**Hydraulic orange-peel grab for truck cranes**

**Who needs it**
- Builders of truck-mounted cranes, who hang the grab under their own rotator and sell the set.
- Their customers load stone, rubble and scrap from heaps, often in uneven lumps. All of the grab should grip such a lump.

**Targets**
- Payload: 1,500 kg.
- Bowl: 130 litres.
- Closed: at most 860 × 860 mm, 810 mm high.
- Open: at least 1,050 mm across the tips.
- Mass: at most 180 kg.
- Closing time: at most 3 s.
- Each tip, shut: presses with at least 3.5 kN.
- One tip prised outward with 6 kN: no lasting damage.
- The load stays held if the crane's supply stops or a feed hose bursts.

**Fits to**
- Rotator flange: 180 mm square, body no wider, four M16 screws on a 140 mm square.
- Two DN10 feed hoses with G3/8 nuts, coming down beside the flange.
- Crane supply: 200 bar, 20 l/min. Its valve shuts both lines in neutral and has a 210 bar relief with refill on each. No electricity.

**Use and service**
- Outdoors, in rain, mud and grit.
- Joints are greased from outside. Pins and hoses are changed with ordinary hand tools.

**Making**
- 150 a year.
- The maker is a steel fabricator with a machine shop. It has no foundry or forge, and no press for dished plate.

**Design reasoning**

## What the heap and the crane ask

Two load cases matter. Hanging, the grab carries 1,500 kg, or 3.7 kN on each of four tines. Digging, one tip can be prised outward with 6 kN while the others are free. With the tip 547 mm below its pivot, that is 3.3 kNm, several times what the payload makes. The second case sizes the pins and plates.

The supply is fixed at 200 bar and 20 l/min, so force and closing time compete for the same cylinder bore.

## Four tines, each on its own cylinder

One central cylinder with links would need a 100 mm bore to replace four of 50 mm. It would also move all tines together: once one meets a lump, the rest stop short. I give each tine its own cylinder and feed all in parallel, so each closes until it meets the load.

Five tines would share a lump better. But even with narrower shells, a fifth set of ribs, cylinder, pins and bracket adds about 20 kg to an estimated 160 kg, which uses up the whole 180 kg limit. Three tines of single-curved plate would make a triangular bowl with far corners. Four it is.

## Bore and lever

Each tine pivots at radius 180. Its cylinder runs outside it, from a pin at radius 242, 74 above the pivot, to one at radius 309, 302 below. Shut, the lever is 74 mm, the shortest of the stroke. A 100 mm stroke swings the tine 63°.

- 50 mm bore: 1,963 mm² × 20 MPa = 39.3 kN, and × 0.074 m = 2.9 kNm. I expect friction to leave 2.3 kNm, so 2.3 / 0.58 m = 4.0 kN at the tip.
- 40 mm bore: 25.1 kN, which gives about 2.5 kN at the tip. Too weak.
- 63 mm bore: four strokes take 1.25 litres, or 3.7 s. Too slow.

The 50 mm bore closes in 100 / 42 = 2.4 s. Extending closes the tine, so the full piston area does the gripping. The 30 mm rod isn't near buckling: as a plain 30 mm bar over the whole 382 mm, Euler's load is 565 kN.

## A bowl from plate that only rolls

Dished shells are ruled out. Each shell is one 8 mm plate of 450 HB wear steel, laser-cut and rolled to R250 outside between a straight neck and a straight point. It is 411 mm wide at the shoulders. The edges stay about 5 mm from their neighbours', because 0.45 mm of error at a cylinder moves the tip 3.3 mm. Fine material will trickle through. A 10 mm wear plate doubles the point.

Behind the shell, two 6 mm S355 ribs stand 82 mm apart outside. With the shell in front and a rolled strip behind, they form a box below the cylinder's lower eye. A 6 mm guard shelters the rod and the lower part of the barrel. The neck web joins the shell to the pivot tube, so the shell's pull doesn't end at the ribs' edges. The box stays open at the bottom to drain.

## A head that hangs on steel

Each bracket is one 6 mm blank with three bends: two cheeks and a gabled hood that covers the hoses as far out as the cylinder's pin. Beyond it they lie open, so that the cylinder can swing out. The 15 mm deck sits in notches 10 mm deep in the eight cheeks. Payload and grab, 16.3 kN, bear on 8 × 10 × 6 mm² at 34 MPa, so the welds don't carry the load alone. A 12 mm cross-shaped plate ties the brackets together below the pivots.

The hoods stand 240 mm apart across the deck and leave 30 mm on each side of the rotator. Every plate is laser-cut, which needs no tooling at 150 a year.

## Pins that stand still

At relief pressure the cylinder pushes with 41.2 kN and the main pivot carries 42.6 kN. The main pin is 25 mm (21.3 kN / 491 mm² = 43 MPa in shear), the cylinder pins 20 mm (66 MPa). All are hardened, ground 42CrMo4.

Welded collars carry the pins, and each pair is line-bored after welding because heat pulls the plates. The cylinder pins' collars also reach inward to within 1 mm of the eye, which keeps the pins' free span short. One screw locks each pin.

The tine turns on two flanged phosphor bronze bushes. The cylinder eyes take bought wrapped bushes, at 33 MPa in the cap eye and 49 MPa in the rod eye at 200 bar.

## Cylinders built in the shop

The barrel is 60 × 50 mm tube. Port bosses are welded on before threading and honing, so their heat can't spoil the bore; the cap goes on afterwards, clear of the piston bands' travel. Its girth weld carries 39.3 kN / 864 mm² = 45 MPa. The C45 rod is ground and chromed, and a ductile iron gland holds two rod seals and a scraper against grit. All seals are standard sizes. Shims under the screwed rod eye set the shut tip: 0.1 mm moves it 0.7 mm.

## One block, one holding valve

An 80 mm square steel block under the deck splits the oil. Four drillings meet as a closing ring and four as an opening ring. A bought counterbalance cartridge, set to 210 bar, locks the closing side.

A valve on every barrel would also cover a burst cylinder hose. But at full opening the guard passes about 6 mm over the closing port's banjo bolt, so a valve there would be struck. For now there is one valve, in the block.

Eight DN6 hoses run over the pivots and under the hoods to banjos on the barrels. The feed hoses enter level between the brackets, onto G3/8 adapters. There are no cables.

## Building and servicing it

1. Weld the head, line-bore its collars and paint it. Do the same for each tine, then press in its bushes.
2. Build the cylinders.
3. Slide the block in between one bracket's cheeks and screw it down from below. Fit valve and adapters.
4. Bolt the hoses' banjos to each cylinder, hang it on its upper pin and screw the hoses to the block. Lift the tine over it, and fit the main and lower pins.
5. Grease, bleed, cycle, and change shims until the tips meet.

In service, one screw frees a pin, and every joint has a grease nipple reached from outside.

## Verdict on each target

- **Payload 1,500 kg:** met by calculation. It makes about 44 bar in the cylinders, and the valve holds up to 210. Proof load to be tested.
- **Bowl 130 litres:** missed. I estimate about 90 litres. Scaling the whole grab by the cube root of 130 / 90, or 1.13, would make it 880 mm wide, over the limit. Instead the bowl must grow before release into the 80 mm still free in width and in height; whether that reaches 130 litres within 180 kg and with 3.5 kN at the tip has to be worked out.
- **Closed size:** met, about 780 × 780 × 730 mm of the 860 × 860 × 810 allowed.
- **Opening:** met as drawn, about 1,170 mm between the inner faces of opposite tips against at least 1,050; to be checked again with the barrel valves in place.
- **Mass:** 160 kg by estimate, before the larger bowl and the barrel valves. Whether both fit into the 20 kg left has to be worked out, then weighed.
- **Closing time:** met, 2.4 s against at most 3.
- **Tip force:** 4.0 kN with estimated friction; to be tested.
- **6 kN at a tip:** shut, the valve yields at 41.2 × 74 / 547 = 5.6 kN, plus friction. Part open, the lever grows to 96.5 mm and it yields only at 41.2 × 96.5 / 574 = 6.9 kN. So the steel must bear the full 6 kN: I estimate up to about 180 MPa in cheeks and ribs against a yield of 355. To be tested.
- **Holding with supply lost or a feed hose burst:** met by the cartridge, whose 210 bar setting is far above the payload's 44.
- **Uneven lumps:** met by the parallel cylinders.
- **Rotator and feed hoses:** met, with four 17.5 mm holes on a 140 mm square, 240 mm between the hoods for the 180 mm flange, and two G3/8 adapters.
- **Outdoor use:** paint, plating, scrapers and grease; life to be tested.
- **Hand-tool service:** met for the pins. The inlet nuts need a crowfoot spanner; whether that counts as an ordinary tool is still to be asked of the crane builders. The long hoses end behind the guards, where a spanner has little room; to be tested. If the tine has to come off first, the guard must get an access hole before release.
- **Making, 150 a year:** met with cut, folded, rolled and machined steel, without castings or forgings of our own.

Weak spots, all still open:

- A burst closing hose between block and cylinder drops the load. Before release each barrel must carry its own holding valve, fixed straight to its closing port, in place of the one in the block; making room for it may cost mass and opening.
- The tines stay open only because the crane's valve shuts both lines. On a valve open to tank, or if an opening hose bursts, they would sink. The specified crane valve rules out the first; whether the second calls for holding valves on the rod ends too must be settled with the buyer.
- At full opening I expect the short hoses to bow to about R44, just under their least bend radius of 45. Before release they must be laid out again, up to the barrel valves, to keep R45 or more over the whole stroke; longer hoses may need a higher hood, which takes from the 80 mm of height left for the bowl.

The model doesn't have these changes yet: it still shows the bowl of about 90 litres, the one valve in the block and the short hoses in their old layout.

design.py (build123d, millimetres) builds the pieces and their assembly, and ends with product, the parts list, where each made piece names the folder of its shop programs. Its other words: bodies: what moves as one, the first standing still; joins: how the copies of a body hold; joints: a tree, each at 0 in the pose drawn; stops: copies that meet at the end of a range; loops: pins that close a linkage; cables: drawn only; order: each copy with the way it comes from, and how far; show: about six seconds of the product at work; stands: false if it is held, hung or bolted down; mounted: what a wall, door or bench holds; part_of: the larger machine; digs: goes into the ground; carries: the load of its use; yearly: how many are made in a year; spec: the ratings, loads, sizes and flows of such a product; drives: what moves each axis; tools: tool points with their payload. Part 1 of 2:

FILE: design.py
"""Four-tine hydraulic orange-peel grab for a truck crane, closed, without rotator."""
from math import acos, asin, atan2, cos, degrees, dist, pi, radians, sin, sqrt, tan

from build123d import *


# ---------------------------------------------------------------- skeleton
# Pairs are (radius from the centre line, height over the tine pivots).
TINES = 4
PIVOT, UPPER_PIN, LOWER_PIN = (180, 0), (242, 74), (309, -302)
STROKE = 100
BAR, RELIEF_BAR, LITRES = 200, 210, 20  # working pressure, the holding valve's relief setting, and flow a minute
EYES = dist(UPPER_PIN, LOWER_PIN)
LEAN = degrees(atan2(LOWER_PIN[0] - UPPER_PIN[0], UPPER_PIN[1] - LOWER_PIN[1]))
EDGE = 0.5  # edge break
LEAD = 1  # lead-in chamfer

# Threads: major diameter, pitch, tap drill. G1/4 and G3/8 to ISO 228.
G14, G38 = (13.16, 1.337, 11.8), (16.66, 1.337, 15.25)
M3, M4, M6, M8, M8F, M10F = (3, 0.5, 2.5), (4, 0.7, 3.3), (6, 1, 5), (8, 1.25, 6.8), (8, 1, 7), (10, 1, 9)
M18F, M20F, M54F = (18, 1.5, 16.5), (20, 1.5, 18.5), (54, 1.5, 52.4)
UNF78 = (22.23, 1.814, 20.5)  # 7/8-14 UNF

# ---------------------------------------------------------------- head
PLATE = 6
BRACKET_HALF, EAVES, ROOF_SLOPE, BEND_R = 52, 139, 35, 9
HOOD_IN, HOOD_OUT = 120, 243
NOSE, NOSE_R, CHIN, CHIN_R = (284, 74), 20, 232, 48
WINDOW_OUT, WINDOW_TOP, WINDOW_LOW, WINDOW_RISE, WINDOW_R = 135, 39, -10, 7, 10
TAIL_IN, TAIL_LAND = 84, 4
DECK_T, DECK_Z, DECK_HALF, DECK_HOLE = 15, 66, 130, 100
FLANGE_SQUARE, FLANGE_HOLE = 140, 17.5  # rotator flange, 4 x M16 on a 140 square
LOWER_T, LOWER_Z, LOWER_ARM, LOWER_HALF, LOWER_R = 12, -51, 163, 58, 70
LOWER_TOP = LOWER_Z + LOWER_T
CUT_PLAY = 0.3  # of a pilot or a plate in a laser-cut opening
LABEL, LABEL_AT, LABEL_ANGLE = (13, 70, 1), (DECK_HALF + BRACKET_HALF) / sqrt(2), 45
RIVET_D, RIVET_LEN, RIVET_HOLE, RIVET_SPAN = 3, 8, 3.4, 56  # ISO 8746

# ---------------------------------------------------------------- tine
BOX_HALF = 41
BOX_IN = BOX_HALF - PLATE
SHELL_T, SHELL_CENTRE, SHELL_R = 8, (11, -287), 250
NECK_ANGLE, SHOULDER_ANGLE, POINT_ANGLE = 28, -35, -75  # round the shell's centre
NECK_LEN, NECK_HALF, POINT_LEN, FLANK_BOW = 124, 38, 71, 6  # the neck swings in between the cheeks as the tine opens, and stays clear of them
SEAM = 3.5  # each shell edge stays so far inside its quarter; 0.45 off at a cylinder is 3.3 at the tip
BACK_CENTRE, BACK_R = (77, -241), 310
BOSS_R, BOSS_FROM, BOSS_TO, THROAT = 30, 32, 225, (170, -32)
SCOOP, SCOOP_R, RIB_LAP = (258, -68), 40, 20
GUARD_TOP, GUARD_LEN, GUARD_LEAN, GUARD_R = (357, -44), 206, 9, 4
STRIP_T, STRIP_R, STRIP_FROM, STRIP_TO = 8, 300, -22, -80
WEB_T, NECK_WEB_LEN = 8, 38
TIP_T, TIP_ANGLE = 10, -60
TUBE_D, TUBE_LEN, TUBE_BORE = 45, 88, 32

# ---------------------------------------------------------------- weld seams
SEAM_LEG, SEAM_CROWN = 5, 0.6
SHELL_SEAM_START = 20  # from the neck's end, where the shell has grown wide enough for it

# ---------------------------------------------------------------- pins and bearings
MAIN_D, PIN_D, PIN_PLAY, PIN_SUNK = 25, 20, 0.08, 1
BUSH_LEN, BUSH_TIGHT, BUSH_GROOVE = 30, 0.07, (26.5, 3)
BUSH_CLOSES = 0.05  # the bore is turned so much over size, and closes to size as the bush is pressed in
BUSH_FLANGE, BUSH_BEVEL = (43, 1.5), 2  # the flanges leave 1 of end play; their bevels lead the tine into its fork
EYE_BORE, EYE_TIGHT = 23, 0.05  # ISO 3547 bushes
CAP_BUSH_LEN, ROD_BUSH_LEN = 30, 20  # two to an eye bear 33 and 49 MPa at 200 bar; greased steel-backed bronze takes 65 in motion
FOOT, FOOT_LAND = 4, 1  # the fillet round each collar is turned on it as a foot
# Collars: outside diameter, height over the plate, pilot diameter, pilot length, bore.
PIVOT_COLLAR, PIVOT_LOCK = (41, 10, 35, PLATE, MAIN_D), (41, 20, 35, PLATE, MAIN_D)
UPPER_COLLAR, UPPER_LOCK = (40, 10, 35, 17, PIN_D), (40, 22, 35, 17, PIN_D)
LOWER_COLLAR, LOWER_LOCK = (36, 8, 30, 18, PIN_D), (36, 20, 30, 18, PIN_D)
LOCK_AT, LOCK_BOLT_LEN = 11, 16  # locking screw: place over the plate; length of those with a hexagon head
POCKET_D, POCKET_DEPTH = 8.2, 4  # for that screw's tip
MAIN_LEN = 2 * BRACKET_HALF + PIVOT_COLLAR[1] + PIVOT_LOCK[1]
UPPER_LEN = 2 * (BRACKET_HALF - PIN_SUNK) + UPPER_COLLAR[1] + UPPER_LOCK[1]
LOWER_LEN = 2 * (BOX_HALF - PIN_SUNK) + LOWER_COLLAR[1] + LOWER_LOCK[1]
MAIN_POCKET = PIVOT_LOCK[1] - LOCK_AT
UPPER_POCKET, LOWER_POCKET = (lock[1] - LOCK_AT - PIN_SUNK for lock in (UPPER_LOCK, LOWER_LOCK))
RECESS_D, RECESS_DEPTH, GREASE_D, GREASE_TAP = 16, 11, 5, 8
NIPPLE_THREAD = 5.5

# ---------------------------------------------------------------- cylinder
# Places along it are measured from the upper pin toward the rod.
BARREL_D = 60
BORE, ROD_D, ROD_PLAY = 50, 30, 0.08
CAP_EYE, ROD_EYE = (36, 68, 16), (45, 44, 22)  # diameter, length, centre to the face that bears on cap or rod
CAP_SPIGOT, SPIGOT_PLAY = (8, 2.5), 0.1  # the socket that centres the cap eye for welding
SHANK_LEN, SHANK_WAIST, WAIST_R = 31, (17.5, 10), 1.2  # the rod eye's M20x1.5 shank
SHANK_TAP, SHANK_DRILL, SHANK_LOCK, ROD_FLATS = 34, 38, 4.5, (27, 7)  # the rod's end that takes it
SHIM_D, SHIM_T = 28, 2  # DIN 988 pack, 0.5 to 3.5 thick: each 0.1 moves the shut tip by 0.7
SPOT_D, SPOT_DEPTH = 12, 1.2  # seat of an eye's nipple
CAP_T, CAP_PILOT, WELD_PREP = 7, 9, 2
# The girth weld is backed by the cap's pilot and melts the root face, so the whole wall carries: 864 mm2, 45 MPa at 200 bar.
ROOT_D, ROOT_WIDTH, GIRTH_BEVEL = 51, 2, 2.5
BARREL_AT, BARREL_LEN = CAP_EYE[2] + CAP_T, 214
MOUTH_D, MOUTH_LEN, GLAND_THREAD, RELIEF_LEN, RAMP_LEN = 54.4, 8, 13, 4, 3
CLOSE_PORT = (41, -16)  # place, and angle round the barrel
OPEN_PORT = (192, 18)  # behind the guard
PORT_D, PORT_SEAT_D, PORT_SEAT, PORT_FACE, OIL_D = 22, 18, 28.5, 44.5, 6
PISTON_D, PISTON_LEN, PISTON_NOSE = 49.7, 50, (36, 12)
PISTON_AT = BARREL_AT + CAP_PILOT + STROKE
BAND, BANDS_AT = (46.9, 4), (17, 41)  # groove diameter and width to ISO 10766
PISTON_SEAL, PISTON_SEAL_AT = (39, 4.2), 29  # ISO 7425-1
SPIGOT_D, SPIGOT_LEN, ROD_THREAD, ROD_TIP = 20, 14, 23, (14, 11)
ROD_RELIEF, ROD_RING, ROD_RING_GROOVE, ROD_RING_AT = (15.6, 3), (17, 2), 3, 39
ROD_SHOULDER = ROD_TIP[1] + ROD_THREAD + SPIGOT_LEN
GLAND_AT = PISTON_AT + PISTON_LEN
ROD_AT = GLAND_AT - ROD_SHOULDER
ROD_LEN = EYES - ROD_EYE[2] - SHIM_T - ROD_AT
GLAND_NOSE, GLAND_LAND_D, GLAND_NECK_D, GLAND_FLANGE = (43, 15), 49.9, 51.8, 12
GLAND_SHOULDER = BARREL_AT + BARREL_LEN - GLAND_AT
GLAND_LEN = GLAND_SHOULDER + GLAND_FLANGE
GLAND_RING, GLAND_RING_AT, GLAND_RING_GROOVE, SUPPORT_T = (45, 3), 18, 5.5, 1.5
ROD_SEAL, ROD_SEALS_AT = (38, 6.3), (35, 47)  # ISO 5597
SCRAPER, SCRAPER_AT, SCRAPER_MOUTH = (38, 5), 59, 35.5  # ISO 6195 A
SPANNER_D, SPANNER_DEPTH, GLAND_SPANNER, PISTON_SPANNER = 4, 5, 48, 27.5  # pin-spanner holes

# ---------------------------------------------------------------- oil circuit
BLOCK = 80
BLOCK_H, BLOCK_SCREWS = 94, 60  # height, and the screws' pitch circle
OPEN_OUTLET, CLOSE_OUTLET = (12, 42), (-22, 54)  # on each face: across, and over the block's foot
PORT_TAP, PORT_DRILL, RISER_D = 14, 16.5, 8
SCREW_TAP, SCREW_DRILL, SCREW_LEN, SCREW_CLEAR, SCREW_HEAD = 16, 20, 25, 9, 17.92  # ISO 10642 M8
INLET_ANGLES = (45, -45)  # closing, opening: each faces a gap between two brackets
INLET_Z, INLET_FACE, INLET_FLAT = 20, 44, 40  # height, seat from the centre line, and height of the corner's flat
PLUG_LEN, PLUG_SUNK, PLUG_TAP, PLUG_DRILL = 8, 0.5, 11, 13  # DIN 906 M10x1
# The holding valve's cavity is the common three-port C-10-3 (1 load, 2 feed, 3 pilot); its depths count from the spot face.
VALVE_Z, VALVE_SPOT = 72, (36, 8)
CAVITY_MOUTH, CAVITY_TAP, CAVITY_LEAD = (24, 15), 16, 20  # O-ring cone's diameter and angle, thread depth, lead-in angle
CAVITY_SEATS = ((19, 17.48, 21.6), (17.2, 15.88, 37.3))  # each lead-in's mouth, the reamed H8 seat, and where it begins
CAVITY_FLOOR = (15.6, 47.6, 49)  # left as drilled: diameter, from, to
PILOT_PORT, FEED_PORT = (5, 18.3), (OIL_D, 34)  # ports 3 and 2: diameter and depth
VALVE_FACE = BLOCK / 2 - VALVE_SPOT[1]
HOSE_D, HOSE_BORE, FERRULE_D, FERRULE_LEN, STEM_D = 13.4, 5, 17, 30, 10  # compact two-wire hose 2SN-K DN6, which exceeds EN 857 2SC
HOSE_R = 45  # its least bend radius
BANJO_D, BANJO_T, BANJO_REACH, BANJO_GROOVE, BANJO_HEAD = 24, 14, 50, 16, 6
SEAL_D, SEAL_T, FITTING_AF, INLET_AF = 20, 1.5, 19, 22
BANJO_GRIP = BANJO_T + 2 * SEAL_T
BANJO_AT = PORT_FACE + SEAL_T + BANJO_T / 2
ADAPTER_STUD, ADAPTER_HEX, ADAPTER_NIPPLE = 12, 9, 13  # stud to ISO 1179-2
NUT_AT, NUT_LEN, HOSE_END_LEN = 13, 16, 59


def polar(centre, radius, angle):
    """The point so far from centre, at that angle."""
    return (centre[0] + radius * cos(radians(angle)), centre[1] + radius * sin(radians(angle)))


def half_section(points):
    """Half the section of a round piece, from (diameter, z) corners."""
    with BuildSketch(Plane.XZ) as section:
        with BuildLine():
            Polyline([(d / 2, z) for d, z in points], close=True)
        make_face()
    return section.sketch


def ring_section(inside, outside, start, width):
    """Half the section of a plain ring or groove."""
    return half_section([(inside, start), (outside, start), (outside, start + width), (inside, start + width)])


def drilling(*steps, point=140):
    """The room of a stepped blind hole below z = 0, from (diameter, depth) steps; the last ends in a drill's point."""
    corners, top = [(0, 0)], 0
    for d, depth in steps:
        corners += [(d, -top), (d, -depth)]
        top = depth
    with BuildPart() as room:
        revolve(half_section(corners + [(0, -top - d / 2 / tan(radians(point / 2)))]), Axis.Z)
    return room.part


def corner(sketch, near):
    """The sketch's corner that lies at a point."""
    return sketch.vertices().sort_by_distance((*near, 0))[0]


def across(point, angle):
    """A place for a plate that spans the tine: x runs from the point at that angle."""
    return Pos(point[0], 0, point[1]) * Rot(0, -angle, 0)


def radial(radius, z, angle=0):
    """A place on the side of a round piece, its z axis pointing outward and its x axis down the piece."""
    return Rot(0, 0, angle) * Pos(radius, 0, z) * Rot(0, 90, 0)


# ================================================================ head
RIDGE = EAVES + BRACKET_HALF * tan(radians(ROOF_SLOPE))
CHEEK_TOP = EAVES - (BEND_R + PLATE) * tan(radians(90 - ROOF_SLOPE) / 2)  # the cheek's slant ends where the eaves bend begins


def cheek_outline(top):
    """A cheek from the side, with its two collar holes, drawn on upward to top."""
    window = [(WINDOW_OUT, WINDOW_TOP), (WINDOW_OUT, WINDOW_LOW)]
    notch_top, notch_low = DECK_Z + DECK_T, DECK_Z - CUT_PLAY
    with BuildSketch() as cheek:
        Polygon((HOOD_IN, top), (HOOD_IN, notch_top), (DECK_HALF, notch_top), (DECK_HALF, notch_low), (HOOD_IN, notch_low),
                (HOOD_IN, WINDOW_TOP + WINDOW_RISE), *window, (TAIL_IN, LOWER_TOP + TAIL_LAND), (TAIL_IN, LOWER_TOP),
                (LOWER_ARM, LOWER_TOP), (LOWER_ARM, LOWER_Z), (CHIN, LOWER_Z), NOSE, (HOOD_OUT, CHEEK_TOP), (HOOD_OUT, top), align=None)
        fillet(corner(cheek, (CHIN, LOWER_Z)), CHIN_R)
        fillet(corner(cheek, NOSE), NOSE_R)
        fillet([corner(cheek, point) for point in window], WINDOW_R)
        for centre, collar in ((PIVOT, PIVOT_COLLAR), (UPPER_PIN, UPPER_COLLAR)):
            with Locations(centre):
                Circle((collar[2] + CUT_PLAY) / 2, mode=Mode.SUBTRACT)
    return cheek.sketch


def make_bracket():
    """Two cheeks and their gabled hood, folded from one plate."""
    with BuildPart() as bracket:
        with BuildSketch(Plane.YZ):
            for inset, mode in ((0, Mode.ADD), (PLATE, Mode.SUBTRACT)):
                half, ridge = BRACKET_HALF - inset, RIDGE - inset / cos(radians(ROOF_SLOPE))
                eaves = ridge - half * tan(radians(ROOF_SLOPE))
                with BuildSketch(mode=mode) as gable:
                    Polygon((half, LOWER_Z), (half, eaves), (0, ridge), (-half, eaves), (-half, LOWER_Z), align=None)
                    fillet(gable.vertices().sort_by(Axis.Y)[2:], BEND_R + PLATE - inset)
        extrude(amount=NOSE[0])
        extrude(Plane.XZ * cheek_outline(RIDGE), amount=2 * BRACKET_HALF, both=True, mode=Mode.INTERSECT)
    return bracket.part


def make_deck():
    """Carries the rotator, whose flange may cover the middle: the feed hoses pass outside the deck's edge."""
    with BuildPart() as deck:
        with BuildSketch() as plan:
            Rectangle(2 * DECK_HALF, 2 * DECK_HALF)
            chamfer(plan.vertices(), DECK_HALF - BRACKET_HALF)
        extrude(amount=DECK_T)
        Hole(DECK_HOLE / 2)
        with GridLocations(FLANGE_SQUARE, FLANGE_SQUARE, 2, 2):
            Hole(FLANGE_HOLE / 2)
        with Locations(radial(LABEL_AT, DECK_T / 2, LABEL_ANGLE)), GridLocations(0, RIVET_SPAN, 1, 2):
            Hole(RIVET_D / 2, RIVET_LEN)
    return deck.part


def make_lower_plate():
    """Ties the brackets together under the pivots, and carries the distributor."""
    with BuildPart() as plate:
        with BuildSketch() as plan:
            Rectangle(2 * LOWER_ARM, 2 * LOWER_HALF)
            Rectangle(2 * LOWER_HALF, 2 * LOWER_ARM)
            fillet(plan.vertices().sort_by_distance((0, 0, 0))[:4], LOWER_R)
        extrude(amount=LOWER_T)
        with Locations(Rot(180, 0, 0)), PolarLocations(BLOCK_SCREWS / 2, 4):
            CounterSinkHole(SCREW_CLEAR / 2, SCREW_HEAD / 2, counter_sink_angle=90)
    return plate.part


def collar(sizes, locking=False):
    """A pin collar: z = 0 lies on the plate, the pilot passes through it and spaces the eye inside. Each pair is line-bored once welded."""
    d, height, pilot, length, bore = sizes
    with BuildPart() as part:
        revolve(half_section([(bore, -length), (pilot, -length), (pilot, 0), (d + 2 * FOOT, 0), (d + 2 * FOOT, FOOT_LAND),
                              (d, FOOT_LAND + FOOT), (d, height), (bore, height)]), Axis.Z)
        ends = part.edges().filter_by(GeomType.CIRCLE).group_by(Axis.Z)
        chamfer(ends[0] + ends[-1], LEAD)
        if locking:
            with Locations(radial(d / 2, LOCK_AT)):
                Hole(M8[0] / 2, d / 2)
    return part.part


def make_pivot_collar():
    return collar(PIVOT_COLLAR)


def make_pivot_lock_collar():
    return collar(PIVOT_LOCK, locking=True)


def make_upper_collar():
    return collar(UPPER_COLLAR)


def make_upper_lock_collar():
    return collar(UPPER_LOCK, locking=True)


def make_lower_collar():
    return collar(LOWER_COLLAR)


def make_lower_lock_collar():
    return collar(LOWER_LOCK, locking=True)


def make_rating_plate():
    with BuildPart() as plate:
        with BuildSketch():
            RectangleRounded(LABEL[0], LABEL[1], RIVET_D)
        extrude(amount=LABEL[2])
        with GridLocations(0, RIVET_SPAN, 1, 2):
            Hole(RIVET_HOLE / 2)
    return plate.part


# ================================================================ tine
def on_shell(angle, out=0, run=0):
    """A point off the shell's outer face at that angle, and so far on along the tangent toward the tip."""
    return polar(polar(SHELL_CENTRE, SHELL_R + out, angle), run, angle - 90)


def shell_half(angle, run=0):
    """Half the shell's width: it swells from neck to shoulder, and from there on keeps inside its quarter."""
    if angle <= SHOULDER_ANGLE:
        return on_shell(angle, -SHELL_T, run)[0] - SEAM
    way = (NECK_LEN + run + SHELL_R * radians(NECK_ANGLE - angle)) / (NECK_LEN + SHELL_R * radians(NECK_ANGLE - SHOULDER_ANGLE))
    return NECK_HALF + (shell_half(SHOULDER_ANGLE) - NECK_HALF) * way + 4 * FLANK_BOW * way * (1 - way)


# The shell's edge in four stretches of (angle, run): neck, flank, seam and point.
SHELL_STRETCHES = [[(NECK_ANGLE, -NECK_LEN * k / 2) for k in (2, 1, 0)],
                   [(NECK_ANGLE + (SHOULDER_ANGLE - NECK_ANGLE) * k / 8, 0) for k in range(9)],
                   [(SHOULDER_ANGLE + (POINT_ANGLE - SHOULDER_ANGLE) * k / 8, 0) for k in range(9)],
                   [(POINT_ANGLE, 0), (POINT_ANGLE, POINT_LEN)]]
GUARD_SEAT = polar(GUARD_TOP, -PLATE, GUARD_LEAN)


def reach(start, angle, centre, radius):
    """How far a line from start, at that angle, runs until it leaves a circle."""
    x, z = centre[0] - start[0], centre[1] - start[1]
    along = x * cos(radians(angle)) + z * sin(radians(angle))
    return along + sqrt(radius**2 - x**2 - z**2 + along**2)


WEB_FROM = reach(polar(BACK_CENTRE, WEB_T, STRIP_FROM - 90), STRIP_FROM, SHELL_CENTRE, SHELL_R)
WEB_LEN = sqrt((STRIP_R - STRIP_T) ** 2 - WEB_T**2) - WEB_FROM
# The neck web slides in under the pivot tube until its foot seats on the shell's back
NECK_END = on_shell(NECK_ANGLE, 0, -NECK_LEN)
NECK_WEB_AT = (NECK_END[0] + (NECK_END[1] + TUBE_D / 2 + NECK_WEB_LEN) * tan(radians(NECK_ANGLE)), -TUBE_D / 2)


def rolled_section(inner, outer, angle, neck=0):
    """The section of a plate that follows the shell from that angle to its point, after a straight neck."""
    with BuildSketch(Plane.XZ) as section:
        with BuildLine():
            for out in (inner, outer):
                if neck:
                    Line(on_shell(angle, out, -neck), on_shell(angle, out))
                CenterArc(SHELL_CENTRE, SHELL_R + out, POINT_ANGLE, angle - POINT_ANGLE)
                Line(on_shell(POINT_ANGLE, out), on_shell(POINT_ANGLE, out, POINT_LEN))
            for end, run in ((angle, -neck), (POINT_ANGLE, POINT_LEN)):
                Line(on_shell(end, inner, run), on_shell(end, outer, run))
        make_face()
    return section.sketch


def make_shell():
    """The scoop: one wear plate, rolled between a straight neck and a straight point."""
    with BuildPart() as shell:
        for stretch in SHELL_STRETCHES:
            for angle, run in stretch:
                r, z = on_shell(angle, -SHELL_T / 2, run)
                with BuildSketch(Plane((r, 0, z), x_dir=(0, 1, 0), z_dir=(sin(radians(angle)), 0, -cos(radians(angle))))):
                    Rectangle(2 * shell_half(angle, run), 2 * SHELL_T)
            loft()
        extrude(rolled_section(-SHELL_T, 0, NECK_ANGLE, NECK_LEN), amount=SHELL_R, both=True, mode=Mode.INTERSECT)
    return shell.part


def make_rib():
    """Side of the box back: from the pivot, round the cylinder and along the shell to the tip."""
    lap = on_shell(POINT_ANGLE, TIP_T, RIB_LAP)
    toe = polar(lap, reach(lap, POINT_ANGLE, BACK_CENTRE, BACK_R), POINT_ANGLE)
    seat_end = polar(GUARD_SEAT, GUARD_LEN, GUARD_LEAN - 90)
    heel = polar(seat_end, reach(seat_end, GUARD_LEAN, BACK_CENTRE, BACK_R), GUARD_LEAN)
    with BuildPart() as rib:
        with BuildSketch() as side:
            with BuildLine():
                CenterArc(PIVOT, BOSS_R, BOSS_FROM, BOSS_TO - BOSS_FROM)
                Polyline(polar(PIVOT, BOSS_R, BOSS_TO), THROAT, on_shell(NECK_ANGLE, 0, -NECK_LEN), on_shell(NECK_ANGLE))
                RadiusArc(on_shell(NECK_ANGLE), on_shell(TIP_ANGLE), SHELL_R)
                Line(on_shell(TIP_ANGLE), on_shell(TIP_ANGLE, TIP_T))
                RadiusArc(on_shell(TIP_ANGLE, TIP_T), on_shell(POINT_ANGLE, TIP_T), SHELL_R + TIP_T)
                Polyline(on_shell(POINT_ANGLE, TIP_T), lap, toe)
                RadiusArc(toe, heel, -BACK_R)
                Polyline(heel, seat_end, GUARD_SEAT, SCOOP, polar(PIVOT, BOSS_R, BOSS_FROM))
            make_face()
            fillet(corner(side, SCOOP), SCOOP_R)
            fillet(corner(side, THROAT), BOSS_R)
        extrude(amount=PLATE, dir=(0, 0, 1))
        for centre, d in ((PIVOT, TUBE_D), (LOWER_PIN, LOWER_COLLAR[2])):
            with Locations(centre):
                Hole((d + CUT_PLAY) / 2)
    return rib.part


def make_guard():
    """Shelters the cylinder; it lies on the ribs' edges."""
    with BuildPart() as guard:
        Box(GUARD_LEN, 2 * BOX_HALF, PLATE, align=(Align.MIN, Align.CENTER, Align.MIN))
        fillet(guard.edges().filter_by(Axis.X).group_by(Axis.Z)[-1], GUARD_R)
    return guard.part


def make_back_strip():
    """Closes the box below the rod eye's window; its lower end stays open to drain."""
    with BuildPart() as strip:
        revolve(ring_section(2 * (STRIP_R - STRIP_T), 2 * STRIP_R, -BOX_IN, 2 * BOX_IN), Axis.Z, STRIP_FROM - STRIP_TO)
    return strip.part


def make_cross_web():
    """The floor of that window."""
    with BuildPart() as web:
        Box(WEB_LEN, 2 * BOX_IN, WEB_T, align=(Align.MIN, Align.CENTER, Align.MIN))
    return web.part


def make_neck_web():
    """Closes the box between the shell's neck and the pivot tube, and carries the shell's pull to that tube."""
    with BuildPart() as web:
        Box(NECK_WEB_LEN, 2 * BOX_IN, WEB_T, align=(Align.MIN, Align.CENTER, Align.MIN))
    return web.part


def make_tip_plate():
    """Doubles the shell's point from below."""
    wide, narrow = shell_half(POINT_ANGLE), shell_half(POINT_ANGLE, POINT_LEN)
    with BuildPart() as tip:
        extrude(rolled_section(0, TIP_T, TIP_ANGLE), amount=wide, both=True)
        with BuildSketch(Plane(across(on_shell(POINT_ANGLE), POINT_ANGLE - 90))):
            Polygon((0, wide), (2 * POINT_LEN, 2 * narrow - wide), (2 * POINT_LEN, wide), align=None)
            mirror(about=Plane.XZ)
        extrude(amount=2 * TIP_T, both=True, mode=Mode.SUBTRACT)
    return tip.part


def sleeve(outside, inside, length, edge=0):
    """A plain ring standing on z = 0, its four edges chamfered."""
    with BuildPart() as ring:
        with BuildSketch():
            Circle(outside / 2)
            Circle(inside / 2, mode=Mode.SUBTRACT)
        extrude(amount=length)
        if edge:
            chamfer(ring.edges().filter_by(GeomType.CIRCLE), edge)
    return ring.part


def make_pivot_tube():
    return sleeve(TUBE_D, TUBE_BORE, TUBE_LEN, EDGE)


# ================================================================ weld seams
def seam_section(a, root, b):
    """A crowned bead between two toes; a, root and b run clockwise."""
    middle = ((a[0] + b[0]) / 2, (a[1] + b[1]) / 2)
    with BuildSketch() as section:
        with BuildLine():
            Polyline(a, *root, b)
            ThreePointArc(b, polar(middle, SEAM_CROWN, degrees(atan2(b[1] - a[1], b[0] - a[0])) - 90), a)
        make_face()
    return section.sketch


def fillet_section(x=0, y=0):
    """A fillet weld in the corner at (x, y) that opens toward +x and +y."""
    return seam_section((x + SEAM_LEG, y), [(x, y)], (x, y + SEAM_LEG))


def make_right_shell_seam():
    """Joins a rib's outer face to the shell, from the neck to the tip plate."""
    start = across(SHELL_CENTRE, NECK_ANGLE) * fillet_section(SHELL_R, BOX_HALF)
    with BuildPart() as seam:
        extrude(start, amount=NECK_LEN - SHELL_SEAM_START, dir=(-sin(radians(NECK_ANGLE)), 0, cos(radians(NECK_ANGLE))))
        revolve(start, Axis((SHELL_CENTRE[0], 0, SHELL_CENTRE[1]), (0, 1, 0)), NECK_ANGLE - TIP_ANGLE)
    return seam.part


def make_left_shell_seam():
    with BuildPart() as seam:
        mirror(make_right_shell_seam(), Plane.XZ)
    return seam.part


def make_strip_seam():
    """Joins the back strip to a rib's inner face."""
    with BuildPart() as seam:
        revolve(Plane.XZ * fillet_section(STRIP_R), Axis.Z, STRIP_FROM - STRIP_TO)
    return seam.part


def make_web_seam():
    """Caps the joint of cross web and back strip."""
    with BuildPart() as seam:
        with BuildSketch():
            with BuildLine():
                Line((-STRIP_T, 0), (STRIP_T, 0))
                ThreePointArc((STRIP_T, 0), (0, SEAM_LEG / 2), (-STRIP_T, 0))
            make_face()
        extrude(amount=BOX_IN, both=True)
    return seam.part


def make_foot_seam():
    """Joins a cheek to the lower plate."""
    with BuildPart() as seam:
        extrude(Plane.YZ * fillet_section(), amount=(LOWER_ARM - TAIL_IN) / 2, both=True)
    return seam.part


def make_deck_seam():
    """Joins the deck's slanting edge to a cheek."""
    with BuildPart() as seam:
        extrude(seam_section((1.6 * SEAM_LEG, 0), [(0, 0)], polar((0, 0), 1.6 * SEAM_LEG, 135)), amount=DECK_T / 2, both=True)
    return seam.part


def make_girth_seam():
    """Fills the groove between cap and barrel; z = 0 is the barrel's end."""
    section = seam_section((BARREL_D / 2, -ROOT_WIDTH - GIRTH_BEVEL), [(ROOT_D / 2, -ROOT_WIDTH), (ROOT_D / 2, 0)], (BARREL_D / 2, GIRTH_BEVEL))
    with BuildPart() as seam:
        revolve(Plane.XZ * section, Axis.Z)
    return seam.part


# ================================================================ pins and bearings
def make_main_bush():
    """Pressed into the pivot tube up to its flange, which takes the tine's side thrust."""
    (d, flange), seat, bore = BUSH_FLANGE, TUBE_BORE + BUSH_TIGHT, MAIN_D + BUSH_CLOSES
    with BuildPart() as bush:
        revolve(half_section([(bore, -flange), (d - 2 * BUSH_BEVEL, -flange), (d, -flange / 2), (d, 0), (seat, 0), (seat, BUSH_LEN), (bore, BUSH_LEN)]), Axis.Z)
        ends = bush.edges().filter_by(GeomType.CIRCLE).group_by(Axis.Z)
        chamfer([ends[0].sort_by(SortBy.RADIUS)[0], *ends[-1]], EDGE)
        revolve(ring_section(0, BUSH_GROOVE[0], (BUSH_LEN - BUSH_GROOVE[1]) / 2, BUSH_GROOVE[1]), Axis.Z, mode=Mode.SUBTRACT)
    return bush.part


def pin(d, length, pocket):
    """A ground pin, with a pocket for the locking screw so far from its end at z = 0."""
    with BuildPart() as part:
        with BuildSketch():
            Circle((d - PIN_PLAY) / 2)
        extrude(amount=length)
        chamfer(part.edges().filter_by(GeomType.CIRCLE), LEAD)
        with Locations(radial(d / 2, pocket)):
            Hole(POCKET_D / 2, POCKET_DEPTH)
        fillet(part.faces().filter_by(Axis.X).edges(), EDGE)
    return part.part


def make_main_pin():
    """Grease goes from a sunk nipple along the axis and out between the bushes."""
    with BuildPart() as part:
        add(pin(MAIN_D, MAIN_LEN, MAIN_POCKET))
        with Locations((0, 0, MAIN_LEN)):
            add(drilling((RECESS_D, RECESS_DEPTH), (M8F[0], RECESS_DEPTH + GREASE_TAP), (M8F[2], MAIN_LEN / 2 + GREASE_D)), mode=Mode.SUBTRACT)
        with Locations(radial(MAIN_D / 2, MAIN_LEN / 2, 90)):
            Hole(GREASE_D / 2, MAIN_D / 2)
    return part.part


def make_upper_pin():
    return pin(PIN_D, UPPER_LEN, UPPER_POCKET)


def make_lower_pin():
    return pin(PIN_D, LOWER_LEN, LOWER_POCKET)


# ================================================================ cylinder
THREAD_TO = BARREL_LEN - MOUTH_LEN
THREAD_FROM = THREAD_TO - GLAND_THREAD
RELIEF_FROM = THREAD_FROM - RELIEF_LEN


def make_barrel():
    """Threaded and honed once its port bosses are welded on; a ramp behind the gland's thread leads the seals in."""
    with BuildPart() as barrel:
        revolve(half_section([(BORE, 0), (ROOT_D, 0), (BARREL_D, GIRTH_BEVEL),
                              (BARREL_D, BARREL_LEN), (MOUTH_D + 2 * EDGE, BARREL_LEN), (MOUTH_D, BARREL_LEN - EDGE), (MOUTH_D, THREAD_TO),
                              (M54F[0], THREAD_TO), (M54F[0], THREAD_FROM), (MOUTH_D, THREAD_FROM), (MOUTH_D, RELIEF_FROM),
                              (M54F[2], RELIEF_FROM), (BORE, RELIEF_FROM - RAMP_LEN)]), Axis.Z)
        for at, angle in (CLOSE_PORT, OPEN_PORT):
            with Locations(radial(BARREL_D / 2, at - BARREL_AT, -angle)):
                CounterBoreHole(OIL_D / 2, PORT_SEAT_D / 2, BARREL_D / 2 - PORT_SEAT, BARREL_D / 4)
        with Locations(radial(BARREL_D / 2, BARREL_LEN - MOUTH_LEN / 2)):
            Hole(M3[0] / 2, BARREL_D / 4)
    return barrel.part


def make_cap():
    """Its pilot centres the barrel and backs the girth weld; its spigot centres the eye."""
    spigot, height, root = CAP_SPIGOT[0] - SPIGOT_PLAY, CAP_SPIGOT[1] - EDGE, CAP_T - ROOT_WIDTH
    with BuildPart() as cap:
        revolve(half_section([(0, -height), (spigot, -height), (spigot, 0), (BARREL_D, 0), (BARREL_D, root - GIRTH_BEVEL), (ROOT_D, root), (ROOT_D, CAP_T),
                              (GLAND_LAND_D, CAP_T), (GLAND_LAND_D, CAP_T + CAP_PILOT), (0, CAP_T + CAP_PILOT)]), Axis.Z)
        rims = cap.edges().filter_by(GeomType.CIRCLE).group_by(Axis.Z)
        chamfer([*rims[0], rims[1].sort_by(SortBy.RADIUS)[-1], *rims[-1]], EDGE)
    return cap.part


def make_cap_eye():
    """A flat toward -y to weld on, with the socket for the cap's spigot, and a grease nipple's seat toward +x."""
    d, length, flat = CAP_EYE
    with BuildPart() as eye:
        add(sleeve(d, EYE_BORE, length, EDGE))
        split(bisect_by=Plane.XZ.offset(flat), keep=Keep.BOTTOM)
        with Locations(radial(flat, length / 2, -90)):
            Hole(CAP_SPIGOT[0] / 2, CAP_SPIGOT[1])
        with Locations(radial(d / 2, length / 2)):
            CounterBoreHole(M8F[0] / 2, SPOT_D / 2, SPOT_DEPTH, d / 2)
    return eye.part


def make_rod_eye():
    """The pin lies along y. The shank screws into the rod until the shoulder bears on the shims."""
    (d, length, shoulder), (waist_d, waist) = ROD_EYE, SHANK_WAIST
    start, end = -shoulder - waist, -shoulder - SHANK_LEN
    with BuildPart() as eye:
        with BuildSketch(Plane.XZ):
            with BuildLine():
                CenterArc((0, 0), d / 2, 0, 180)
                Polyline((-d / 2, 0), (-d / 2, -shoulder), (d / 2, -shoulder), (d / 2, 0))
            make_face()
            Circle(EYE_BORE / 2, mode=Mode.SUBTRACT)
        extrude(amount=length / 2, both=True)
        chamfer(eye.edges().filter_by(GeomType.CIRCLE).group_by(SortBy.RADIUS)[0], EDGE)
        revolve(half_section([(0, -shoulder), (waist_d, -shoulder), (waist_d, start), (M20F[0], start),
                              (M20F[0], end + LEAD), (M20F[0] - 2 * LEAD, end), (0, end)]), Axis.Z)
        fillet(eye.edges().filter_by(GeomType.CIRCLE).group_by(SortBy.RADIUS)[0], WAIST_R)
        with Locations(radial(d / 2, 0)):
            CounterBoreHole(M8F[0] / 2, SPOT_D / 2, SPOT_DEPTH, d / 2)
    return eye.part


def make_port_boss():
    with BuildPart() as boss:
        pilot, sunk, height = PORT_SEAT_D - 0.2, BARREL_D / 2 - PORT_SEAT, PORT_FACE - PORT_SEAT
        revolve(half_section([(0, 0), (pilot, 0), (pilot, sunk), (PORT_D, sunk + WELD_PREP), (PORT_D, height), (0, height)]), Axis.Z)
        chamfer(boss.edges().sort_by(Axis.Z)[-1], EDGE)
        Hole(G14[2] / 2)
        with Locations((0, 0, height)):
            Hole(G14[0] / 2, PORT_TAP)  # G1/4
    return boss.part


def make_rod():
    """From the piston's end: tip for the set screw, thread, sealed spigot, chromed length, spanner flats, and the thread for the eye."""
    tip_d, tip = ROD_TIP
    spigot, d, fit = tip + ROD_THREAD, ROD_D - ROD_PLAY, SPIGOT_D - PIN_PLAY
    with BuildPart() as rod:
        revolve(half_section([(0, 0), (tip_d - 2 * LEAD, 0), (tip_d, LEAD), (tip_d, tip), (M18F[0] - 2 * LEAD, tip), (M18F[0], tip + LEAD),
                              (M18F[0], spigot), (fit, spigot + 2 * LEAD), (fit, ROD_SHOULDER), (d - 2 * LEAD, ROD_SHOULDER),
                              (d, ROD_SHOULDER + RAMP_LEN), (d, ROD_LEN - EDGE), (d - 2 * EDGE, ROD_LEN), (0, ROD_LEN)]), Axis.Z)
        revolve(ring_section(ROD_RELIEF[0], ROD_D, spigot - ROD_RELIEF[1], ROD_RELIEF[1]), Axis.Z, mode=Mode.SUBTRACT)
        revolve(ring_section(ROD_RING[0], ROD_D, ROD_RING_AT, ROD_RING_GROOVE), Axis.Z, mode=Mode.SUBTRACT)
        with Locations((0, 0, ROD_LEN)):
            add(drilling((M20F[0], SHANK_TAP), (M20F[2], SHANK_DRILL)), mode=Mode.SUBTRACT)
            with PolarLocations(ROD_FLATS[0] / 2, 2, 90):
                Box(ROD_D, ROD_D, ROD_FLATS[1], align=(Align.MIN, Align.CENTER, Align.MAX), mode=Mode.SUBTRACT)
        with Locations(radial(ROD_D / 2, ROD_LEN - SHANK_LOCK)):
            Hole(M4[0] / 2, ROD_D / 2)
    return rod.part


def make_piston():
    """Its nose stops on the cap and leaves the port open."""
    nose_d, nose = PISTON_NOSE
    with BuildPart() as piston:
        revolve(half_section([(M18F[2], 0), (nose_d, 0), (nose_d, nose), (PISTON_D, nose), (PISTON_D, PISTON_LEN), (SPIGOT_D, PISTON_LEN),
                              (SPIGOT_D, PISTON_LEN - SPIGOT_LEN - LEAD), (M18F[0], PISTON_LEN - SPIGOT_LEN - LEAD),
                              (M18F[0], nose - LEAD), (M18F[2], nose - LEAD)]), Axis.Z)
        rims = piston.edges().filter_by(GeomType.CIRCLE)
        chamfer({*rims.group_by(SortBy.RADIUS)[-1], *rims.group_by(Axis.Z)[-1], rims.group_by(Axis.Z)[0].sort_by(SortBy.RADIUS)[-1]}, LEAD)
        for (d, width), at in ((BAND, BANDS_AT[0]), (PISTON_SEAL, PISTON_SEAL_AT), (BAND, BANDS_AT[1])):
            revolve(ring_section(d, BORE, at, width), Axis.Z, mode=Mode.SUBTRACT)
        with Locations(radial(nose_d / 2, nose / 2)):
            Hole(M6[0] / 2, nose_d / 2)
        with Locations(Rot(180, 0, 0)), GridLocations(0, PISTON_SPANNER, 1, 2):
            Hole(SPANNER_D / 2, SPANNER_DEPTH)
    return piston.part


def make_gland():
    """Guides and seals the rod; its nose is the piston's stop when the grab is shut."""
    nose_d, nose = GLAND_NOSE
    neck = GLAND_SHOULDER - MOUTH_LEN
    thread = neck - GLAND_THREAD
    with BuildPart() as gland:
        revolve(half_section([(ROD_D, 0), (nose_d, 0), (nose_d, nose), (GLAND_LAND_D - 2 * EDGE, nose), (GLAND_LAND_D, nose + EDGE),
                              (GLAND_LAND_D, thread), (M54F[0] - 2 * LEAD, thread), (M54F[0], thread + LEAD), (M54F[0], neck), (GLAND_NECK_D, neck),
                              (GLAND_NECK_D, GLAND_SHOULDER), (BARREL_D, GLAND_SHOULDER), (BARREL_D, GLAND_LEN),
                              (SCRAPER_MOUTH, GLAND_LEN), (SCRAPER_MOUTH, SCRAPER_AT), (ROD_D, SCRAPER_AT)]), Axis.Z)
        ends = gland.edges().filter_by(GeomType.CIRCLE).group_by(Axis.Z)
        chamfer(ends[0] + ends[-1], LEAD)
        revolve(ring_section(GLAND_RING[0], BORE, GLAND_RING_AT, GLAND_RING_GROOVE), Axis.Z, mode=Mode.SUBTRACT)
        for (d, width), at in ((ROD_SEAL, ROD_SEALS_AT[0]), (ROD_SEAL, ROD_SEALS_AT[1]), (SCRAPER, SCRAPER_AT)):
            revolve(ring_section(0, d, at, width), Axis.Z, mode=Mode.SUBTRACT)
        with Locations((0, 0, GLAND_LEN)), GridLocations(0, GLAND_SPANNER, 1, 2):
            Hole(SPANNER_D / 2, SPANNER_DEPTH)
    return gland.part


# ================================================================ distributor
def gallery_depth(outlet):
    """An outlet's drilling runs on until it has crossed the next face's."""
    return BLOCK / 2 + abs(outlet[0]) + OIL_D / 2 + LEAD


def cone(mouth, d, start, angle):
    """The two (diameter, depth) corners of a lead-in."""
    return [(mouth, start), (d, start + (mouth - d) / 2 / tan(radians(angle)))]


# Plugged risers: (x, y), and their (diameter, depth) steps behind the plug. The first three are drilled from the foot, the last from the top.
FEED_RISER = ((FEED_PORT[1] - VALVE_FACE, 0), [(RISER_D, CLOSE_OUTLET[1]), (FEED_PORT[0], VALVE_Z - CAVITY_SEATS[0][1] / 2 + LEAD)])
PILOT_RISER = ((PILOT_PORT[1] - VALVE_FACE, 0), [(RISER_D, INLET_Z), (PILOT_PORT[0], VALVE_Z - UNF78[2] / 2 + LEAD)])
OPEN_RISER = ((OPEN_OUTLET[0], -OPEN_OUTLET[0]), [(RISER_D, OPEN_OUTLET[1] + LEAD)])
CLOSE_RISER = ((-CLOSE_OUTLET[0], 0), [(RISER_D, BLOCK_H - CLOSE_OUTLET[1] + LEAD)])
FOOT_RISERS = (FEED_RISER, PILOT_RISER, OPEN_RISER)
RISER_MOUTHS = [*(Pos(*at) * Rot(180, 0, 0) for at, _ in FOOT_RISERS), Pos(*CLOSE_RISER[0], BLOCK_H)]
INLET_DEPTHS = [INLET_FACE - dist(at, (0, 0)) + LEAD for at, _ in (FEED_RISER, OPEN_RISER)]
NOSE_DEPTH = VALVE_FACE + CLOSE_RISER[0][0] + LEAD


def make_distributor():
    """Four drillings meet as the closing ring and four as the opening ring.

    The closing inlet reaches its ring only through the holding valve; the opening inlet feeds its ring directly, and that ring pilots the valve."""
    with BuildPart() as block:
        Box(BLOCK, BLOCK, BLOCK_H, align=(Align.CENTER, Align.CENTER, Align.MIN))
        for outlet in (OPEN_OUTLET, CLOSE_OUTLET):
            with PolarLocations(0, TINES), Locations(Pos(0, outlet[0], 0) * radial(BLOCK / 2, outlet[1])):
                add(drilling((G14[0], PORT_TAP), (G14[2], PORT_DRILL), (OIL_D, gallery_depth(outlet))), mode=Mode.SUBTRACT)  # G1/4
        for angle, depth in zip(INLET_ANGLES, INLET_DEPTHS):
            with PolarLocations(INLET_FACE, 1, angle):
                Box(BLOCK, BLOCK, INLET_FLAT, align=(Align.MIN, Align.CENTER, Align.MIN), mode=Mode.SUBTRACT)
            with Locations(radial(INLET_FACE, INLET_Z, angle)):
                add(drilling((G38[0], PORT_TAP), (G38[2], PORT_DRILL), (RISER_D, depth)), mode=Mode.SUBTRACT)  # G3/8
        for mouth, (_, steps) in zip(RISER_MOUTHS, (*FOOT_RISERS, CLOSE_RISER)):
            with Locations(mouth):
                add(drilling((M10F[0], PLUG_TAP), (M10F[2], PLUG_DRILL), *steps), mode=Mode.SUBTRACT)
        with Locations(radial(VALVE_FACE, VALVE_Z, 180)):
            add(valve_cavity(), mode=Mode.SUBTRACT)
        with Locations(Rot(180, 0, 0)), PolarLocations(BLOCK_SCREWS / 2, 4):
            add(drilling((M8[0], SCREW_TAP), (M8[2], SCREW_DRILL)), mode=Mode.SUBTRACT)
    return block.part


def valve_cavity():
    """The room of the C-10-3 cavity below its spot face. Each port opens in a wider step than the seal that passes it."""
    (spot_d, spot), (floor_d, floor_from, floor_to) = VALVE_SPOT, CAVITY_FLOOR
    first, second = CAVITY_SEATS
    corners = [(0, -spot), (spot_d, -spot), (spot_d, 0), *cone(CAVITY_MOUTH[0], UNF78[0], 0, CAVITY_MOUTH[1]),
               (UNF78[0], CAVITY_TAP), (UNF78[2], CAVITY_TAP), (UNF78[2], first[2]), *cone(*first, CAVITY_LEAD), (first[1], second[2]),
               *cone(*second, CAVITY_LEAD), (second[1], floor_from), (floor_d, floor_from), (floor_d, floor_to), (0, floor_to)]
    with BuildPart() as room:
        revolve(half_section([(d, -depth) for d, depth in corners]), Axis.Z)
        add(drilling((RISER_D, NOSE_DEPTH)))
    return room.part


# ================================================================ bought parts
def hexagon(across_flats, z=0):
    with BuildSketch(Plane.XY.offset(z)) as outline:
        RegularPolygon(across_flats / 2, 6, major_radius=False)
    return outline.sketch


def hex_body(across_flats, z, height):
    """A hexagon with its corners turned off at both ends."""
    corners, drop = 1.16 * across_flats, 0.06 * across_flats
    with BuildPart() as body:
        extrude(hexagon(across_flats, z), amount=height)
        revolve(half_section([(0, z), (0.96 * across_flats, z), (corners, z + drop), (corners, z + height - drop),
                              (0.96 * across_flats, z + height), (0, z + height)]), Axis.Z, mode=Mode.INTERSECT)
    return body.part


def make_set_screw(d, length):
    with BuildPart() as screw:
        Cylinder(d / 2, length, align=(Align.CENTER, Align.CENTER, Align.MAX))
        chamfer(screw.edges().sort_by(Axis.Z)[0], min(0.12 * d, 0.6))
        extrude(hexagon(d / 2), amount=-d / 2, mode=Mode.SUBTRACT)
    return screw.part


def make_lock_bolt():
    """ISO 4017 M8."""
    with BuildPart() as bolt:
        Cylinder(M8[0] / 2, LOCK_BOLT_LEN, align=(Align.CENTER, Align.CENTER, Align.MAX))
        chamfer(bolt.edges().sort_by(Axis.Z)[0], 0.6)
        add(hex_body(13, 0, 5.3))
    return bolt.part


def make_block_screw():
    with BuildPart() as screw:
        revolve(half_section([(0, 0), (SCREW_HEAD, 0), (M8[0], (M8[0] - SCREW_HEAD) / 2), (M8[0], -SCREW_LEN), (0, -SCREW_LEN)]), Axis.Z)
        extrude(hexagon(5), amount=-3.5, mode=Mode.SUBTRACT)
    return screw.part


def make_rivet():
    """ISO 8746 grooved drive pin."""
    d = RIVET_D + 0.05  # its three raised ridges are drawn as a tight shank
    with BuildPart() as rivet:
        revolve(half_section([(0, 1.8), (3, 1.5), (5.2, 0.4), (5.2, 0), (d, 0), (d, EDGE - RIVET_LEN), (d - EDGE, -RIVET_LEN), (0, -RIVET_LEN)]), Axis.Z)
    return rivet.part


def make_grease_nipple():
    """DIN 71412 A, M8x1."""
    with BuildPart() as nipple:
        revolve(half_section([(0, -NIPPLE_THREAD), (M8F[0], -NIPPLE_THREAD), (M8F[0], 1), (4.8, 4), (4.8, 6), (6.5, 7.5), (6.5, 8.3), (4, 10), (0, 10)]), Axis.Z)
        extrude(hexagon(9), amount=3.5)
    return nipple.part


def make_eye_bush(length):
    return sleeve(EYE_BORE + EYE_TIGHT, PIN_D, length, EDGE)  # its butt joint, shut when fitted, is left out


def make_rod_shim():
    return sleeve(SHIM_D, M20F[0] + 0.1, SHIM_T)  # the pack is drawn as one ring


def make_sealing_washer():
    return sleeve(SEAL_D, G14[0] + 0.2, SEAL_T)


def make_o_ring(bore, cord):
    with BuildPart() as ring:
        Torus((bore + cord) / 2, cord / 2)
    return ring.part


def make_split_ring(outside, inside, width):
    with BuildPart() as ring:
        revolve(ring_section(inside, outside, 0, width), Axis.Z, 356)
    return ring.part


def make_lip_seal(groove, runs_on):
    """A seal seated in its groove; its lip is drawn free, a little into the face that it runs on."""
    d, width = groove
    heel, lip = d + 0.7 * (runs_on - d), d + 1.15 * (runs_on - d)
    with BuildPart() as seal:
        revolve(half_section([(d, 0), (heel, 0), (lip, 0.4 * width), (lip, 0.5 * width), (heel, 0.9 * width), (d, 0.9 * width)]), Axis.Z)
    return seal.part


def make_scraper():
    """Its lip reaches out through the gland's mouth, and is drawn free, a little into the rod."""
    (d, width), height = SCRAPER, GLAND_LEN - SCRAPER_AT
    with BuildPart() as scraper:
        revolve(half_section([(d, 0), (ROD_D + 1.5, 0), (ROD_D + 1.5, width - 1), (ROD_D - 1, height), (ROD_D + 2, height),
                              (SCRAPER_MOUTH - 0.5, width), (d, width)]), Axis.Z)
    return scraper.part


def make_adapter(thread, across_flats, bore):
    """Straight BSP male adapter."""
    with BuildPart() as adapter:
        revolve(ring_section(0, thread[0], -ADAPTER_STUD, ADAPTER_STUD + ADAPTER_HEX + ADAPTER_NIPPLE), Axis.Z)
        add(hex_body(across_flats, 0, ADAPTER_HEX))
        Hole(bore / 2)
    return adapter.part


def make_inlet_cap():
    """Keeps an inlet shut until the rotator's feed hose takes its place."""
    depth = ADAPTER_HEX + ADAPTER_NIPPLE - NUT_AT
    with BuildPart() as cap:
        add(hex_body(INLET_AF, 0, depth + 3))
        Hole(G38[0] / 2, depth)
    return cap.part

def make_hose_end():
    """Swivel nut, stem and crimped ferrule."""
    with BuildPart() as end:
        add(hex_body(FITTING_AF, 0, NUT_LEN))
        revolve(ring_section(0, STEM_D, NUT_LEN, HOSE_END_LEN - NUT_LEN), Axis.Z)
        revolve(ring_section(0, FERRULE_D, HOSE_END_LEN - FERRULE_LEN, FERRULE_LEN), Axis.Z)
        Hole(G14[0] / 2, ADAPTER_HEX + ADAPTER_NIPPLE - NUT_AT)
        Hole(HOSE_BORE / 2)
    return end.part


def make_banjo():
    """Ring, stem and crimped ferrule; the hose leaves along +x."""
    with BuildPart() as banjo:
        Cylinder(BANJO_D / 2, BANJO_T)
        fillet(banjo.edges().filter_by(GeomType.CIRCLE), (BANJO_D - SEAL_D) / 2)
        with BuildSketch(Plane.YZ):
            Circle(STEM_D / 2)
        extrude(amount=BANJO_REACH)
        with BuildSketch(Plane.YZ.offset(BANJO_REACH)):
            Circle(FERRULE_D / 2)
        extrude(amount=-FERRULE_LEN)
        Hole(G14[0] / 2 + 0.1)
        Cylinder(BANJO_GROOVE / 2, OIL_D, mode=Mode.SUBTRACT)
        with BuildSketch(Plane.YZ):
            Circle(HOSE_BORE / 2)
        extrude(amount=BANJO_REACH, mode=Mode.SUBTRACT)
    return banjo.part


def make_banjo_bolt():
    length = BANJO_GRIP + ADAPTER_STUD
    with BuildPart() as bolt:
        add(hex_body(FITTING_AF, 0, BANJO_HEAD))
        revolve(ring_section(OIL_D, G14[0], -length, length), Axis.Z)
        with Locations(radial(0, -BANJO_GRIP / 2)):
            Hole(HOSE_BORE / 2)
    return bolt.part


def make_holding_valve():
    """Counterbalance cartridge: load at its nose, feed between its two seals, pilot behind them.

    Its spring room is vented to the air, so pressure in the feed doesn't raise its setting."""
    nose, waist, land = CAVITY_FLOOR[1] - LEAD, 13, 6
    with BuildPart() as valve:
        revolve(half_section([(0, -nose), (waist, -nose), (waist, -ADAPTER_STUD), (UNF78[0], -ADAPTER_STUD),
                              (UNF78[0], 34), (10, 34), (10, 50), (0, 50)]), Axis.Z)
        for (_, seat, _), end in zip(CAVITY_SEATS, (FEED_PORT[1] - FEED_PORT[0] / 2 - LEAD, nose)):
            revolve(ring_section(0, seat - 0.06, -end, land), Axis.Z)
            revolve(ring_section(0, seat, land / 4 - end, land / 2), Axis.Z)  # its seal, as fitted
        add(hex_body(25.4, 0, 20))
        add(hex_body(17, 34, 7))
        extrude(hexagon(5, 50), amount=-4, mode=Mode.SUBTRACT)
        # The way from feed to load; its poppet, check, pilot piston and springs are left out
        revolve(ring_section(0, RISER_D, -nose, nose - FEED_PORT[1] + FEED_PORT[0]), Axis.Z, mode=Mode.SUBTRACT)
        with Locations(radial(0, -FEED_PORT[1])):
            Hole(FEED_PORT[0] / 2)
    return valve.part


# ================================================================ places
HEAD = Pos(0, 0, -on_shell(POINT_ANGLE, TIP_T, POINT_LEN)[1])  # the tips are lowest
STATIONS = [HEAD * Rot(0, 0, 360 / TINES * k) for k in range(TINES)]
# A cylinder's z runs from the upper pin to the lower one, its x outward.
CYLINDERS = [station * Pos(UPPER_PIN[0], 0, UPPER_PIN[1]) * Rot(0, -LEAN, 0) * Rot(180, 0, 0) for station in STATIONS]
PORTS = [cylinder * radial(0, at, -angle) for cylinder in CYLINDERS for at, angle in (CLOSE_PORT, OPEN_PORT)]
OUTLETS = [station * Pos(0, y, LOWER_TOP) * radial(BLOCK / 2, z) for station in STATIONS for y, z in (CLOSE_OUTLET, OPEN_OUTLET)]
LABEL_PLACE = HEAD * radial(LABEL_AT, DECK_Z + DECK_T / 2, LABEL_ANGLE)
BLOCK_PLACE = HEAD * Pos(0, 0, LOWER_TOP)
INLETS = [BLOCK_PLACE * radial(INLET_FACE, INLET_Z, angle) for angle in INLET_ANGLES]


def on_axis(point, y, way):
    """A place on a pin's axis within a station: z points along y (way 1 or -1), and x upward."""
    return Plane((point[0], y, point[1]), x_dir=(0, 0, 1), z_dir=(0, way, 0)).location


def lock_screw(point, half, d, length):
    """A screw standing in its pin's pocket."""
    return Pos(point[0], half + LOCK_AT, point[1] + d / 2 - POCKET_DEPTH + length)


def each(frames, piece, *places):
    """Copies of a piece at these places in every frame."""
    return [frame * place * piece for frame in frames for place in places]


def along(*places):
    return [Pos(0, 0, z) for z in places]


CAP_EYE_AT = Rot(-90, 0, 0) * Pos(0, 0, -CAP_EYE[1] / 2)
ROD_EYE_AT = Pos(0, 0, EYES) * Rot(90, 0, 0) * Pos(0, 0, -ROD_EYE[1] / 2)

if __name__ == "__main__":
    nipple, lock_bolt = make_grease_nipple(), make_lock_bolt()
    assembly = Compound(children=[
        HEAD * Pos(0, 0, DECK_Z) * make_deck(),  # Deck-1
        HEAD * Pos(0, 0, LOWER_Z) * make_lower_plate(),  # Lower plate-1
        *each(STATIONS, make_bracket(), Pos()),  # Bracket
        *each(STATIONS, make_pivot_collar(), on_axis(PIVOT, -BRACKET_HALF, -1)),  # Pivot collar
        *each(STATIONS, make_pivot_lock_collar(), on_axis(PIVOT, BRACKET_HALF, 1)),  # Pivot lock collar
        *each(STATIONS, make_upper_collar(), on_axis(UPPER_PIN, -BRACKET_HALF, -1)),  # Upper collar
        *each(STATIONS, make_upper_lock_collar(), on_axis(UPPER_PIN, BRACKET_HALF, 1)),  # Upper lock collar
        *each(STATIONS, make_foot_seam(), *(Pos((TAIL_IN + LOWER_ARM) / 2, 0, LOWER_TOP) * Rot(0, 0, turn) * Pos(0, BRACKET_HALF) for turn in (180, 0))),  # Foot seam
        *each(STATIONS, make_deck_seam(), *(Pos(DECK_HALF, 0, DECK_Z + DECK_T / 2) * Rot(turn, 0, 0) * Pos(0, BRACKET_HALF) for turn in (180, 0))),  # Deck seam
        LABEL_PLACE * make_rating_plate(),  # Rating plate-1
        *each([LABEL_PLACE * Pos(0, 0, LABEL[2])], make_rivet(), Pos(0, -RIVET_SPAN / 2), Pos(0, RIVET_SPAN / 2)),  # Rivet

        *each(STATIONS, make_shell(), Pos()),  # Shell
        *each(STATIONS, make_rib(), *(Pos(0, y, 0) * Rot(90, 0, 0) for y in (-BOX_IN, BOX_HALF))),  # Rib
        *each(STATIONS, make_guard(), across(GUARD_SEAT, GUARD_LEAN - 90)),  # Guard
        *each(STATIONS, make_back_strip(), across(BACK_CENTRE, STRIP_TO) * Rot(90, 0, 0)),  # Back strip
        *each(STATIONS, make_cross_web(), across(BACK_CENTRE, STRIP_FROM) * Pos(WEB_FROM, 0, -WEB_T)),  # Cross web
        *each(STATIONS, make_tip_plate(), Pos()),  # Tip plate
        *each(STATIONS, make_neck_web(), across(NECK_WEB_AT, -90)),  # Neck web
        *each(STATIONS, make_pivot_tube(), on_axis(PIVOT, -TUBE_LEN / 2, 1)),  # Pivot tube
        *each(STATIONS, make_lower_collar(), on_axis(LOWER_PIN, -BOX_HALF, -1)),  # Lower collar
        *each(STATIONS, make_lower_lock_collar(), on_axis(LOWER_PIN, BOX_HALF, 1)),  # Lower lock collar
        *each(STATIONS, make_left_shell_seam(), Pos()),  # Left shell seam
        *each(STATIONS, make_right_shell_seam(), Pos()),  # Right shell seam
        *each(STATIONS, make_strip_seam(), *(across(BACK_CENTRE, end) * Rot(turn, 0, 0) * Pos(0, 0, -BOX_IN) for end, turn in ((STRIP_FROM, -90), (STRIP_TO, 90)))),  # Strip seam
        *each(STATIONS, make_web_seam(), across(BACK_CENTRE, STRIP_FROM) * Pos(STRIP_R - STRIP_T, 0) * Rot(90, 0, 0)),  # Web seam

        *each(STATIONS, make_main_bush(), *(on_axis(PIVOT, side * TUBE_LEN / 2, -side) for side in (-1, 1))),  # Main bush
        *each(STATIONS, make_main_pin(), on_axis(PIVOT, BRACKET_HALF + PIVOT_LOCK[1], -1)),  # Main pin
        *each(STATIONS, make_upper_pin(), on_axis(UPPER_PIN, BRACKET_HALF + UPPER_LOCK[1] - PIN_SUNK, -1)),  # Upper pin
        *each(STATIONS, make_lower_pin(), on_axis(LOWER_PIN, BOX_HALF + LOWER_LOCK[1] - PIN_SUNK, -1)),  # Lower pin
        *each(STATIONS, make_set_screw(8, 10), lock_screw(PIVOT, BRACKET_HALF, MAIN_D, 10)),  # Main pin screw
        *each(STATIONS, lock_bolt, lock_screw(UPPER_PIN, BRACKET_HALF, PIN_D, LOCK_BOLT_LEN)),  # Upper pin screw
        *each(STATIONS, lock_bolt, lock_screw(LOWER_PIN, BOX_HALF, PIN_D, LOCK_BOLT_LEN)),  # Lower pin screw
